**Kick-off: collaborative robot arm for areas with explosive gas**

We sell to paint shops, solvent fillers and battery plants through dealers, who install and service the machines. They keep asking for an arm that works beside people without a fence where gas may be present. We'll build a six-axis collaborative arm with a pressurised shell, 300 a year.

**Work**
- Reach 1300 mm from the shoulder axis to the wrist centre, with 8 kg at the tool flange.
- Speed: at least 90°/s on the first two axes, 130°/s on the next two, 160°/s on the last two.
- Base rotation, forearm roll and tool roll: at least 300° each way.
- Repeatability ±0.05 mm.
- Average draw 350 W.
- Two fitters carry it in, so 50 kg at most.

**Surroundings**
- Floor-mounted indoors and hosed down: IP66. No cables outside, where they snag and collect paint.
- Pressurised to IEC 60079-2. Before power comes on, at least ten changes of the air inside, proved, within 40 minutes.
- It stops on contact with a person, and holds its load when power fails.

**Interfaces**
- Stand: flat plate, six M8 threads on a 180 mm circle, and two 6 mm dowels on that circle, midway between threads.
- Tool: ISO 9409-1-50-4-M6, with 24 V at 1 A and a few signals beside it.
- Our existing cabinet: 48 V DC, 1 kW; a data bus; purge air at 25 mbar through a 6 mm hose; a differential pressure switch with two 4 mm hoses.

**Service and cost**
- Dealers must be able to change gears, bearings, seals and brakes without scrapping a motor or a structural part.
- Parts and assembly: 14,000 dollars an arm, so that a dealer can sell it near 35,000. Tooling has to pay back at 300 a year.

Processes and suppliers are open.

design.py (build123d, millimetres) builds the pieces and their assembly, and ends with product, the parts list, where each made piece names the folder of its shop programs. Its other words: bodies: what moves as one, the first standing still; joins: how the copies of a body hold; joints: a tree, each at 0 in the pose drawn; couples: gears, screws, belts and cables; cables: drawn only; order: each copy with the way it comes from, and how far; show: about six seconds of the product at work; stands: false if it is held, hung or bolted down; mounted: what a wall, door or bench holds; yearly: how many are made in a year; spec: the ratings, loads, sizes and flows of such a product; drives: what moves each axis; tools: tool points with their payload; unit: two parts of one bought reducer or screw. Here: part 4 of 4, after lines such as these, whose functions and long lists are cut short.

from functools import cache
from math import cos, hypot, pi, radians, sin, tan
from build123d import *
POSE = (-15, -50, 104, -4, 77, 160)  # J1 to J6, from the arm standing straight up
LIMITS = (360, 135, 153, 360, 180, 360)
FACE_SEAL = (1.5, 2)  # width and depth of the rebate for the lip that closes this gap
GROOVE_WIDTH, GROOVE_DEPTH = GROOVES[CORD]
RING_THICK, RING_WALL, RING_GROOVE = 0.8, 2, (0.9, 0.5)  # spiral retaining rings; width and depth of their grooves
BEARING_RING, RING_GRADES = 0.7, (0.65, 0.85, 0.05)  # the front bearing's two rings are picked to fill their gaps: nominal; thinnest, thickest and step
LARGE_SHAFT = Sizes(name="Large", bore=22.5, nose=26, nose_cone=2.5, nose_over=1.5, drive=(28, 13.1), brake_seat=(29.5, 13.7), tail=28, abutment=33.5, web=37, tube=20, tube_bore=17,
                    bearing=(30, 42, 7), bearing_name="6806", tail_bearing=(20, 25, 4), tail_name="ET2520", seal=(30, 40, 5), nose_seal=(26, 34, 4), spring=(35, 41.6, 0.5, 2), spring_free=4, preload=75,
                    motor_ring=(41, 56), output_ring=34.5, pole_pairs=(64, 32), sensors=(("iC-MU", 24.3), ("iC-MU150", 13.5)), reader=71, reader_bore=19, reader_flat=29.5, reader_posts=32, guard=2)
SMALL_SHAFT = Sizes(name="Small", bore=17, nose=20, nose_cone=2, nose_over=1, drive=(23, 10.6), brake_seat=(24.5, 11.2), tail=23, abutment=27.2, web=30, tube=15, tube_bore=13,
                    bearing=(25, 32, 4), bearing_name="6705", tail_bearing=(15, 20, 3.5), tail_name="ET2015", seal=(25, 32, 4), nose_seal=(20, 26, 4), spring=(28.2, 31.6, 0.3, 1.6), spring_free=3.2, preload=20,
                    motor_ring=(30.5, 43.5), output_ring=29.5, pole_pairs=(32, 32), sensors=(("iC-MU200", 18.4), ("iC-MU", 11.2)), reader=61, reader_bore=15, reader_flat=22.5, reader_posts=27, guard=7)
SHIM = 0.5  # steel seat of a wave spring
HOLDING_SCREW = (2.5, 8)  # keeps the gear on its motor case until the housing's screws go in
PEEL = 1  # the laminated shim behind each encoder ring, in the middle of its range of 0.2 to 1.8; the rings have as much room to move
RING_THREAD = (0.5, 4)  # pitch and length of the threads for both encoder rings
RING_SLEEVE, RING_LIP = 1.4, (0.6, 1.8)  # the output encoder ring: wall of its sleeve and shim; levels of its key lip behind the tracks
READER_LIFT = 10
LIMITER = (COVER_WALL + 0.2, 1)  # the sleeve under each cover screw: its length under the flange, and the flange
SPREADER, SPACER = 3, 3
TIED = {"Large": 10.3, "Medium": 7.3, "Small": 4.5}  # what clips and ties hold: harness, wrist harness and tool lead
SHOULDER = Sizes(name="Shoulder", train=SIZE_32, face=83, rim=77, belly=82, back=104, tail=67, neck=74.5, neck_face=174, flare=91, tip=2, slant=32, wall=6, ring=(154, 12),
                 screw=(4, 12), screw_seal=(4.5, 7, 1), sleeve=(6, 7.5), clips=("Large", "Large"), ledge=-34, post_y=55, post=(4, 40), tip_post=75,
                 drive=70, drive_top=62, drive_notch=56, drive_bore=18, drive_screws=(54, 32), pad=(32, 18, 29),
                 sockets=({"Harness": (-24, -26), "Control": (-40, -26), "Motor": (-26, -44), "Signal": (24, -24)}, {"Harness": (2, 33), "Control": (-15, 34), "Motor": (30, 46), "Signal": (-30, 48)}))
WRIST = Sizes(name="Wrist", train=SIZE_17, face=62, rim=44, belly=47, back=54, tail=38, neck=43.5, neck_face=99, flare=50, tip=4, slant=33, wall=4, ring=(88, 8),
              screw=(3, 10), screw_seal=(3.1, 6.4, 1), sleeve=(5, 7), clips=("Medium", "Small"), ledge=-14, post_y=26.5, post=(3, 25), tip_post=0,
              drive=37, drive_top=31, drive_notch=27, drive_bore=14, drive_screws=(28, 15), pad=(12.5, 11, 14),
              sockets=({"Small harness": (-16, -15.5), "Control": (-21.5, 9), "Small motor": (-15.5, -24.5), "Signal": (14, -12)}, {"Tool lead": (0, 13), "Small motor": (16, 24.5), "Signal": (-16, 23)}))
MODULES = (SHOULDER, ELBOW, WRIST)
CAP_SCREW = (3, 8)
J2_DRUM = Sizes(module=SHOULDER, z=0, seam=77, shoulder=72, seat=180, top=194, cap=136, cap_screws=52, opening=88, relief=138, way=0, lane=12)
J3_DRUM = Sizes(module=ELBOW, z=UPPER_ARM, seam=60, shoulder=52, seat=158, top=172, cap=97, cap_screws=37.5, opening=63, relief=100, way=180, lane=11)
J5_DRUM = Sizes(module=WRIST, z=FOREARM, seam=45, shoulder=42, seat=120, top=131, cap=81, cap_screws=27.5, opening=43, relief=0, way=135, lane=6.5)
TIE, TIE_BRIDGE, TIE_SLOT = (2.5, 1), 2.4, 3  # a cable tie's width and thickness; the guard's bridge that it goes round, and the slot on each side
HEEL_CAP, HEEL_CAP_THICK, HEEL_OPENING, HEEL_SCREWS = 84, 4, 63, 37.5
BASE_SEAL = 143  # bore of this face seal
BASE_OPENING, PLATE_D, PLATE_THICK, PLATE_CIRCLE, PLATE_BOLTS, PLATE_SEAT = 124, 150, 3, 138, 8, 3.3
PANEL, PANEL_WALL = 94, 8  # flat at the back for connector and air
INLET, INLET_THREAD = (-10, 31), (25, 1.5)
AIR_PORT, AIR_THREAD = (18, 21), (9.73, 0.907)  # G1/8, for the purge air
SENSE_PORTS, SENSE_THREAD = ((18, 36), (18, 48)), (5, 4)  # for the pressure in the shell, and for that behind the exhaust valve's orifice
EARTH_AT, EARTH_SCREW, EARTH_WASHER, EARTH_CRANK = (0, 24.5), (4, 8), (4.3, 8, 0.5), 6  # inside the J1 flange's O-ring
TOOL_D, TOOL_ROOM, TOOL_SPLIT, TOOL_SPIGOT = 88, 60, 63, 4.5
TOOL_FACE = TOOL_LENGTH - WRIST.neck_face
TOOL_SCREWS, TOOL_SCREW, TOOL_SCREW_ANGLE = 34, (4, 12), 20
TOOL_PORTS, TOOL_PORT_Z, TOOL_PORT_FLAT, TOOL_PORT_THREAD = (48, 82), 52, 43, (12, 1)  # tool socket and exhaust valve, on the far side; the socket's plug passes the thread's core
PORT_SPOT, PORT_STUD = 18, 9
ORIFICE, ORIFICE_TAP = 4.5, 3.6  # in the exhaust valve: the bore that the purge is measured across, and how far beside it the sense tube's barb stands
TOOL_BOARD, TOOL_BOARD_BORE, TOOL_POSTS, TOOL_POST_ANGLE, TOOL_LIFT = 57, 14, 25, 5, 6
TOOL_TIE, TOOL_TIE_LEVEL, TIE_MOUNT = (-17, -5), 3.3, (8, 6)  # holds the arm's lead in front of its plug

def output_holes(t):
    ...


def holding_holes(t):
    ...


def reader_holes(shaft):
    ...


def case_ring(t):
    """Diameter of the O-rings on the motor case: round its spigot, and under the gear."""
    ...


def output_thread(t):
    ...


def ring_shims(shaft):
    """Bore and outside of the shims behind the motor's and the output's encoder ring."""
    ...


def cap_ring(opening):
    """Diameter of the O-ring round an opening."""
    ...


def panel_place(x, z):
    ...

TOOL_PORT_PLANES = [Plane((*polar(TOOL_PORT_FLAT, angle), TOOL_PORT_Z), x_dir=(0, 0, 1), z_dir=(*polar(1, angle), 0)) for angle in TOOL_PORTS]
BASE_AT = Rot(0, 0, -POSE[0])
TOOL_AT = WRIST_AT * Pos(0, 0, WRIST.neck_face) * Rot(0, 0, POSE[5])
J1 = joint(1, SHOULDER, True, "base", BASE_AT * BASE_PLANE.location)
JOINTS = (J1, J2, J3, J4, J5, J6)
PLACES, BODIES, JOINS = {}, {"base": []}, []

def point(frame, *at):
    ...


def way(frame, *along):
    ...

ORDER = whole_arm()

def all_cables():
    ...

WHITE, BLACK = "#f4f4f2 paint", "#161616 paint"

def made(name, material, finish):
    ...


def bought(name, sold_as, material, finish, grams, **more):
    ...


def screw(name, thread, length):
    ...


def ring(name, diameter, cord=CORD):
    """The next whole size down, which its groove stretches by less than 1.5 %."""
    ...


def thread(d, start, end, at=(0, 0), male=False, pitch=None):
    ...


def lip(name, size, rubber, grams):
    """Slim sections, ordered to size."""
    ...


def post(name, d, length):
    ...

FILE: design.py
def module_pieces(m, d):
    t, n = m.train, m.name
    gear = f"strain wave reducer, high-torque hat unit {t.frame} with sealed crossed roller bearing and seal lead-in, {t.ratio} to 1, mean {t.rated} N m, peak {t.peak} N m, {t.gear} x {t.gear_length}"
    motor = f"frameless torque motor {t.stator} x {t.stack}, 48 V, {t.motor[0]} N m, {t.motor[1]} A, with thermistor"
    brake = f"slim spring-applied hollow shaft brake {t.brake_torque} N m, 48 V, {t.brake} x {t.brake_length}"
    pieces = made(f"{n} housing", "aluminium A356", WHITE) | made(f"{n} cover", "PC-ABS V0", "#161616 plastic") | made(f"{n} gasket", "foam", "black rubber")
    pieces |= made(f"{n} cap", "aluminium 6061-T6", BLACK) | made(f"{n} seam ring", "aluminium 6061-T6", "chrome")
    pieces |= made(f"{n} heat spreader", "aluminium 5052-H32", "aluminium") | made(f"{n} drive board", "FR4", "green")
    pieces |= made(f"{n} motor case", "aluminium 6061-T6", "aluminium") | made(f"{n} rear plate", "aluminium 6061-T6", "aluminium") | made(f"{n} rotor shaft", "alloy steel 42CrMo4", "bright steel")
    pieces |= made(f"{n} output flange", "aluminium 7075-T6", "aluminium") | made(f"{n} cable tube", "stainless steel 304", "stainless steel") | made(f"{n} clamp ring", "structural steel S355", "zinc steel")
    pieces |= made(f"{n} cable guard", "PA6", "black plastic")
    for name, diameter, end in (("cable tube", t.shaft.tube, t.tube_end), ("rotor shaft", t.shaft.tail, t.shaft_end)):
        pieces[f"{n} {name}"]["threads"] = [thread(diameter, end, end + RING_THREAD[1], male=True, pitch=RING_THREAD[0])]
    pieces |= bought(f"{n} gear flexspline", gear, "alloy steel", "grey steel", t.gear_grams[0], threads=[thread(HOLDING_SCREW[0], t.case_flange, t.gear_seat, at) for at in holding_holes(t)])
    pieces |= bought(f"{n} wave generator", gear, "bearing steel", "bright steel", t.gear_grams[2])
    pieces |= bought(f"{n} gear output", gear, "bearing steel", "bright steel", t.gear_grams[1], threads=[thread(t.output_screw[0], t.gear_face, t.gear_face - output_thread(t), at) for at in output_holes(t)])
    # Of the windings only the end turns are drawn
    pieces |= bought(f"{n} stator", motor, "laminated silicon steel", "steel", t.motor_grams[0]) | bought(f"{n} windings", motor, "copper, potted", "copper", t.motor_grams[1])
    pieces |= bought(f"{n} magnet rotor", motor, "steel ring with neodymium magnets", "nickel", t.motor_grams[2])
    pieces |= bought(f"{n} brake", brake, "steel", "blackened steel", t.brake_grams[0], threads=[thread(2.5, t.brake_end, t.brake_end + 7, at) for at in reader_holes(t.shaft)])
    pieces |= bought(f"{n} brake disc", brake, "steel with friction lining", "bright steel", t.brake_grams[1]) | lip(f"{n} seam seal", t.seal, "FKM", round(t.seal[0] * t.seal[2] / 25))
    pieces |= ring(f"{n} case O-ring", case_ring(t)) | ring(f"{n} flange O-ring", t.flange_ring) | ring(f"{n} grease O-ring", *t.grease_ring) | ring(f"{n} cap O-ring", cap_ring(d.opening))
    pieces |= screw(f"{n} gear screw", *t.gear_screw) | screw(f"{n} output screw", *t.output_screw) | screw(f"{n} link screw", *t.link_screw) | screw(f"{n} brake screw", *t.brake_screw)
    pieces |= {f"{n} gear dowel": {"bought": "ISO2338 {}x{}".format(*t.dowel)}, f"{n} link dowel": {"bought": "ISO2338 {}x{}".format(*t.link_dowel)}}
    pieces |= bought(f"{n} lead bush", f"slit flanged PTFE cable sleeve {t.lead_hole - 0.5} x {t.lead_hole} x {t.plate_top - t.brake_end + t.shaft.guard:.0f}", "PTFE", "white plastic", round(t.lead_hole / 18, 1))
    pieces |= bought(f"{n} face seal", f"slim axial lip seal {t.gear} x {t.gear + 2 * FACE_SEAL[0]:.0f} x {FACE_SEAL[1] + 1}, FKM", "rubber FKM", "black rubber", round(t.gear / 75, 1)) | post(f"{n} cover standoff", *m.post)
    return pieces | bought(f"{n} gap pad", f"self-adhesive thermal gap pad {m.pad[0]} x {m.pad[1]} x {SPACER}", "silicone", "grey rubber", round(m.pad[0] * m.pad[1] * SPACER / 400, 1))


def shaft_pieces(s, m):
    n, t, large = s.name, m.train, s is LARGE_SHAFT
    bearing = f"ball bearing {s.bearing_name} ZZ, " + "{} x {} x {}".format(*s.bearing)
    pieces = bought(f"{n} bearing outer ring", bearing, "bearing steel", "ground steel", 15 if large else 4) | bought(f"{n} bearing inner ring", bearing, "bearing steel", "ground steel", 10 if large else 3)
    pieces |= lip(f"{n} shaft seal", s.seal, "NBR", 5 if large else 2) | lip(f"{n} nose seal", s.nose_seal, "NBR", 3 if large else 2)
    pieces |= bought(f"{n} wave spring", f"wave spring washer {s.spring[1]} x {s.spring[0]} x {s.spring[2]}, {s.spring_free} free, {s.preload} N at {s.spring[3]}", "spring steel", "bright steel", 1.5 if large else 0.4, flexible=True)
    tail = f"thin-section ball bearing {s.tail_name} ZZ, " + "{} x {} x {}".format(*s.tail_bearing)
    pieces |= bought(f"{n} tail bearing outer ring", tail, "bearing steel", "ground steel", 2.4 if large else 1.6) | bought(f"{n} tail bearing inner ring", tail, "bearing steel", "ground steel", 1.6 if large else 1.1)
    plain, graded = f"{RING_WALL} x {RING_THICK / 2}, two turns", "{} wide, two turns, graded {} to {} thick by {}".format(RING_WALL, *RING_GRADES)
    for name, where, size, wire in (("bore", "bore", s.bearing[1], graded), ("shaft", "shaft", s.bearing[0], graded), ("cam", "shaft", s.drive[0], plain)):
        pieces |= bought(f"{n} {name} retaining ring", f"spiral retaining ring for {where} {size}, flat wire {wire}", "spring steel", "bright steel", round(size / 25, 1))
    pieces |= bought(f"{n} shim", f"shim ring {s.bearing[0]} x {s.bearing[1]} x {SHIM}", "spring steel", "bright steel", 2.6 if large else 1.2)
    # Master and nonius track on an aluminium hub; poles 1.3 to 2 wide, whose field doesn't reach the other ring's sensor. Each ring gives 18 bits a turn or more.
    encoder, (pitch, length), hub = "two-track magnetic nonius encoder ring {}, {} pole pairs, thread M{} x {}", RING_THREAD, t.shaft_end - t.track
    pieces |= bought(f"{n} motor encoder ring", encoder.format(s.motor_ring[1], s.pole_pairs[0], s.tail, pitch), "aluminium", "blackened steel", 35 if large else 21,
                     threads=[thread(s.tail, hub, hub + length - PEEL, pitch=pitch)])
    pieces |= bought(f"{n} output encoder ring", encoder.format(s.output_ring, s.pole_pairs[1], s.tube, pitch), "aluminium", "blackened steel", 7 if large else 6,
                     threads=[thread(s.tube, RING_LIP[1], RING_LIP[1] + length, pitch=pitch)])
    for name, (bore, outside) in ring_shims(s).items():
        pieces |= bought(f"{n} {name} ring shim", f"laminated shim ring {bore} x {outside:g} x {2 * PEEL}, peels by 0.05", "stainless steel", "stainless steel", round((outside ** 2 - bore ** 2) / 160, 1))
    pieces |= made(f"{n} reader board", "FR4", "green")
    pieces |= bought(f"{n} bonded seal", "self-centring bonded seal M{}, {} x {} x {}, nitrile".format(m.post[0], *m.screw_seal), "stainless steel", "blackened steel", 0.2)
    pieces |= bought(f"{n} cover sleeve", "flanged compression limiter M{}, {} x {}, flange {}, brass".format(m.screw[0], m.sleeve[0], sum(LIMITER), m.sleeve[1]), "brass", "brass", 0.6)
    return pieces | screw(f"{n} cover screw", *m.screw)


def all_pieces():
    pieces = made("Base", "aluminium A356", WHITE) | made("Upper arm", "aluminium A356", WHITE) | made("Forearm", "aluminium A356", WHITE)
    pieces |= made("Base seam ring", "aluminium 6061-T6", "chrome") | made("Base plate", "aluminium 5052-H32", "aluminium") | ring("Base O-ring", cap_ring(BASE_OPENING))
    pieces |= bought("Base face seal", f"slim axial lip seal {BASE_SEAL} x {BASE_SEAL + 2 * FACE_SEAL[0]:.0f} x {FACE_SEAL[1] + 1}, FKM", "rubber FKM", "black rubber", round(BASE_SEAL / 75, 1))
    pieces |= made("Heel cap", "aluminium 6061-T6", BLACK) | made("Tool end", "aluminium 6061-T6", "aluminium") | made("Tool flange", "aluminium 6061-T6", "aluminium")
    pieces |= made("Tool board", "FR4", "green")
    for m, d in zip(MODULES, (J2_DRUM, J3_DRUM, J5_DRUM)):
        pieces |= module_pieces(m, d)
    pieces |= shaft_pieces(LARGE_SHAFT, SHOULDER) | shaft_pieces(SMALL_SHAFT, WRIST)
    for kind, rating, grams in (("Harness", "round, 3 x 30 A on 5.7 pitch", 3), ("Small harness", "round, 3 x 10 A", 1), ("Control", "2 x 3 poles of 3 A", 0.5), ("Tool lead", "2 x 3 poles of 3 A, second keying", 0.5),
                                ("Motor", "3 x 30 A on 5.7 pitch, 45 A peak + 6 x 3 A", 4), ("Small motor", "3 x 10 A + 6 x 2 A, keyed for motors", 1), ("Signal", "6 x 2 A", 0.3)):
        for half in ("socket", "plug"):
            pieces |= bought(f"{kind} {half}", f"keyed, latching wire-to-board connector, {rating}", "PA6-GF30 V0", "ivory plastic", grams)
    for name, bundle in TIED.items():
        pieces |= bought(f"{name} edge clip", f"edge clip for {SPREADER} mm sheet with releasable cable tie 3.6, drawn to {bundle}", "PA6", "black plastic", 0.8)
    for name in ("Large", "Medium"):
        pieces |= bought(f"{name} cable tie", f"cable tie {TIE[0]} x 100, nylon, 80 N, drawn to {TIED[name]}", "PA6", "ivory plastic", 0.2, flexible=True)
    pieces |= bought("Tie mount", "self-adhesive tie mount {} x {} with cable tie 2.5".format(*TIE_MOUNT), "PA6", "black plastic", 0.2) | post("Long cover standoff", SHOULDER.post[0], SHOULDER.tip_post)
    pieces |= {"Gear holding screw": {"bought": "ISO10642 M{}x{}".format(*HOLDING_SCREW)}}
    pieces |= post("Reader standoff", 2.5, READER_LIFT) | post("Tool standoff", 2.5, TOOL_LIFT) | bought("Board spacer", f"aluminium spacer 2.7 x 5 x {SPACER}", "aluminium", "aluminium", 0.1)
    pieces |= screw("Board screw", 2.5, 6) | screw("Drive screw", 2.5, 8) | screw("Tool flange screw", *TOOL_SCREW) | screw("Earth screw", *EARTH_SCREW)
    pieces |= {"Countersunk screw": {"bought": "ISO10642 M{}x{}".format(*CAP_SCREW), "finish": "blackened steel"}}
    pieces |= ring("Heel cap O-ring", cap_ring(HEEL_OPENING)) | ring("Tool O-ring", TOOL_ROOM - GROOVE_DEPTH)
    port = [thread(TOOL_PORT_THREAD[0], 0, -PORT_STUD, male=True, pitch=TOOL_PORT_THREAD[1])]
    pieces |= bought("Tool socket", "sealed panel socket M8 on an M12 x 1 stud, with leads, 6 pins, 30 V, 1.5 A", "brass", "blackened steel", 14, threads=port)
    pieces |= bought("Exhaust valve", f"flat purge relief valve M12 x 1 with sealing ring and flame arrester, opens at 10 mbar, measuring orifice {ORIFICE} with tap", "stainless steel", "stainless steel", 8, threads=port)
    pieces |= bought("Arm connector", "hybrid panel connector M25 with O-ring and rear cable clamp, 3 x 30 A + 6 x 3 A, IP67", "brass", "nickel", 85, threads=[thread(INLET_THREAD[0], 0, -PANEL_WALL, male=True, pitch=INLET_THREAD[1])])
    pieces |= bought("Air fitting", "push-in pneumatic fitting G1/8, 6 mm tube", "brass", "nickel", 14, threads=[thread(AIR_THREAD[0], 0, -6, male=True, pitch=AIR_THREAD[1])])
    pieces |= bought("Sense fitting", "push-in pneumatic fitting M5, 4 mm tube, with a barb for 2 mm tube behind", "brass", "nickel", 4, threads=[thread(SENSE_THREAD[0], 0, -SENSE_THREAD[1], male=True)])
    pieces |= bought("Earth washer", "serrated lock washer DIN 6798 A, {} x {} x {}".format(*EARTH_WASHER), "spring steel", "zinc steel", 0.14)
    return pieces | bought("Earth lug", "cranked crimp ring terminal M4, 2.5 mm2", "copper", "tin", 1.5)


def hinges(j):
    """The axis and its rotor. J1, J3 and J5 move their module; J2, J4 and J6 move their link."""
    carried, limit, pose = j.number % 2, LIMITS[j.number - 1], POSE[j.number - 1]
    axis = way(j.at, 0, 0, -1 if j is J1 else 1)
    frame = {"type": "hinge", "at": list(j.at.position), "axis": axis}
    return [{"name": j.name, "on": j.link if carried else j.housing, "moves": j.housing if carried else j.link, "range": [-limit - pose, limit - pose], **frame},
            {"name": j.rotor, "on": j.housing, "moves": j.rotor, **frame}]


product = {
    "name": "Six-axis collaborative robot arm, pressurised, 1300 mm reach",
    "yearly": 300,
    # Screws and encoder rings are set with medium thread lock, and dowels with retaining compound. The cover screws have a nylon patch instead, since thread lock cracks PC-ABS.
    "pieces": all_pieces(),
    "bodies": BODIES,
    "joins": JOINS,
    "joints": [hinge for j in JOINTS for hinge in hinges(j)],
    # The flexspline is fixed to the housing, so the output turns the same way as the rotor, seen from the housing, at one more than the gear's ratio.
    "couples": [{"follows": j.rotor, "drive": j.name, "ratio": (j.train.ratio + 1) * (-1 if j.number % 2 else 1), "between": j.mesh, "unit": True} for j in JOINTS],
    "drives": [{"joint": j.name, "by": j.motor, "rated": j.train.rated, "peak": j.train.peak, "speed": j.train.speed, "brake": True} for j in JOINTS],
    "tools": [{"on": "Tool flange-1", "at": list(point(TOOL_AT, 0, 0, TOOL_FACE)), "payload_kg": 8}],

    # All rails come from the cabinet through the arm connector, chained shoulder - elbow - wrist drive, with one 0 V:
    #   Drive, 48 V, 21 A (1 kW), behind the cabinet's contactors: the bridges only. 4 mm2, then behind a 10 A fuse 1 mm2. The cabinet's brake chopper stays on the arm's side of the contactors.
    #   Control, 48 V, 1.5 A, which a stop leaves on: each drive makes 12 V, 1 A from it, and from that 5 V, 0.5 A (encoders) and 3.3 V, 0.2 A (controller, bus).
    #     Behind a 2 A fuse on the wrist drive it goes through J6 to the tool board, which makes 24 V, 1.5 A for the tool socket, behind a resettable fuse.
    #   Brake, 48 V, 1.5 A, through two safety relay contacts: the coils (shoulder 0.3 A, elbow 0.33 A, wrist 0.12 A), each with a low-side switch on its drive, and a Zener clamp that drops it out fast.
    #   Torque-off 1 and 2, 48 V, 0.5 mA each: each holds one of two switches in series in the 12 V of the gate drivers.
    # Earth goes to the base's lug, and with the harness to each drive, where one board screw bonds it to the housing
    # Motors: J1, J2 22 A (36 peak) from the shoulder drive; J3, J4 16 A (24) from the elbow drive; J5, J6 5 A (7) from the wrist drive; three phase wires each.
    #   Each phase has its own shunt, read both ways, so torque is measured while braking too. Each winding and each bridge has a thermistor; brake and winding thermistor use the white core of the loom.
    #   The bridges switch at 40 kHz into 96, 72 and 24 uF of ceramic capacitors (as biased); with both axes at rated current each damping can takes 1.6 A (wrist 0.7 A) through its resistor.
    # Encoders: each joint's reader board, by its grey lead to the same drive. The brakes open only while the control rail is on, so no joint turns unseen, and each drive keeps its count of turns in flash.
    # Pressure sensor and tool socket: on the tool board, by the lead through J6. The sensor is absolute: the cabinet subtracts its own barometer, matches the result to the shell's sense line at each start, and trips under 2.5 mbar.
    # The cabinet's two-channel stop button has the drives ramp down; after 0.5 s its safety relay opens drive, brake and both torque-off lines, whatever the firmware does. The pressure interlock cuts control as well.
    # To free a person, a key switch on the cabinet feeds control and brake rail from its 48 V battery, past the pressure interlock, so it needs no mains, air or purge; the key is for an area tested free of gas.
    #   The open contactors' break contacts short the drive rail, so each motor brakes through its bridge's body diodes, with no gate supply: J2 sinks at 18 degrees a second at most.
    #   Each press of the release button opens the chosen brake until the motor's encoder has seen 0.2 degrees at the joint; with the brake's closing, the tool moves about 11 mm a press at full reach.
    #   The brakes have no hand release yet; each needs one that works from outside the closed shell, since without purge this power could ignite gas in there.
    "cables": all_cables(),
    # The base is bolted to its stand last; its link screws and plate go in with the arm lying on the bench.
    "order": ORDER,
    "show": [{"move": {"J1": 60, "J2": 75, "J3": -20, "J5": -5}, "seconds": 1.5},
             {"move": {"J1": 60, "J2": 95, "J3": -5, "J4": 0, "J5": -40, "J6": -180}, "seconds": 1.2},
             {"move": {"J1": -50, "J2": 55, "J3": -45, "J4": 90, "J5": -20, "J6": -380}, "seconds": 2},
             {"move": {"J1": 0, "J2": 0, "J3": 0, "J4": 0, "J5": 0, "J6": 0}, "seconds": 1.5}],
    "stands": False,
    "mounted": ["Base-1"],
    # Purge air enters at the base at 25 mbar, passes the joints' bores and both links, and leaves at the tool end through the orifice and the 10 mbar valve. It is proved there, with the arm dead:
    # 15 l/min drop 4 mbar across the orifice, which the cabinet's differential switch reads between the two sense fittings. It must show nothing before the air comes on, and then 4 to 8 mbar for 30 minutes,
    # some 40 changes of the air inside, before any rail comes on; a leak, a blocked valve or a loose sense tube gives less, a pinched tube more. In work the regulator holds 5 mbar, with the valve shut.
    "spec": {"grams": 45000, "volts": 48, "watts": 350, "ip": 66, "mates": [["Tool flange-1", "PCD 50"], ["Base-1", "PCD 180"]],
             "loads": [{"on": "Tool flange-1", "newtons": 80, "way": [0, 0, -1]}],
             "flows": [{"of": "air", "bar": 0.025, "in": list(point(BASE_AT * panel_place(*AIR_PORT), 0, 0, 10)), "out": list(point(TOOL_AT * TOOL_PORT_PLANES[1].location, 0, 0, 2)), "bore": 4}]},
}
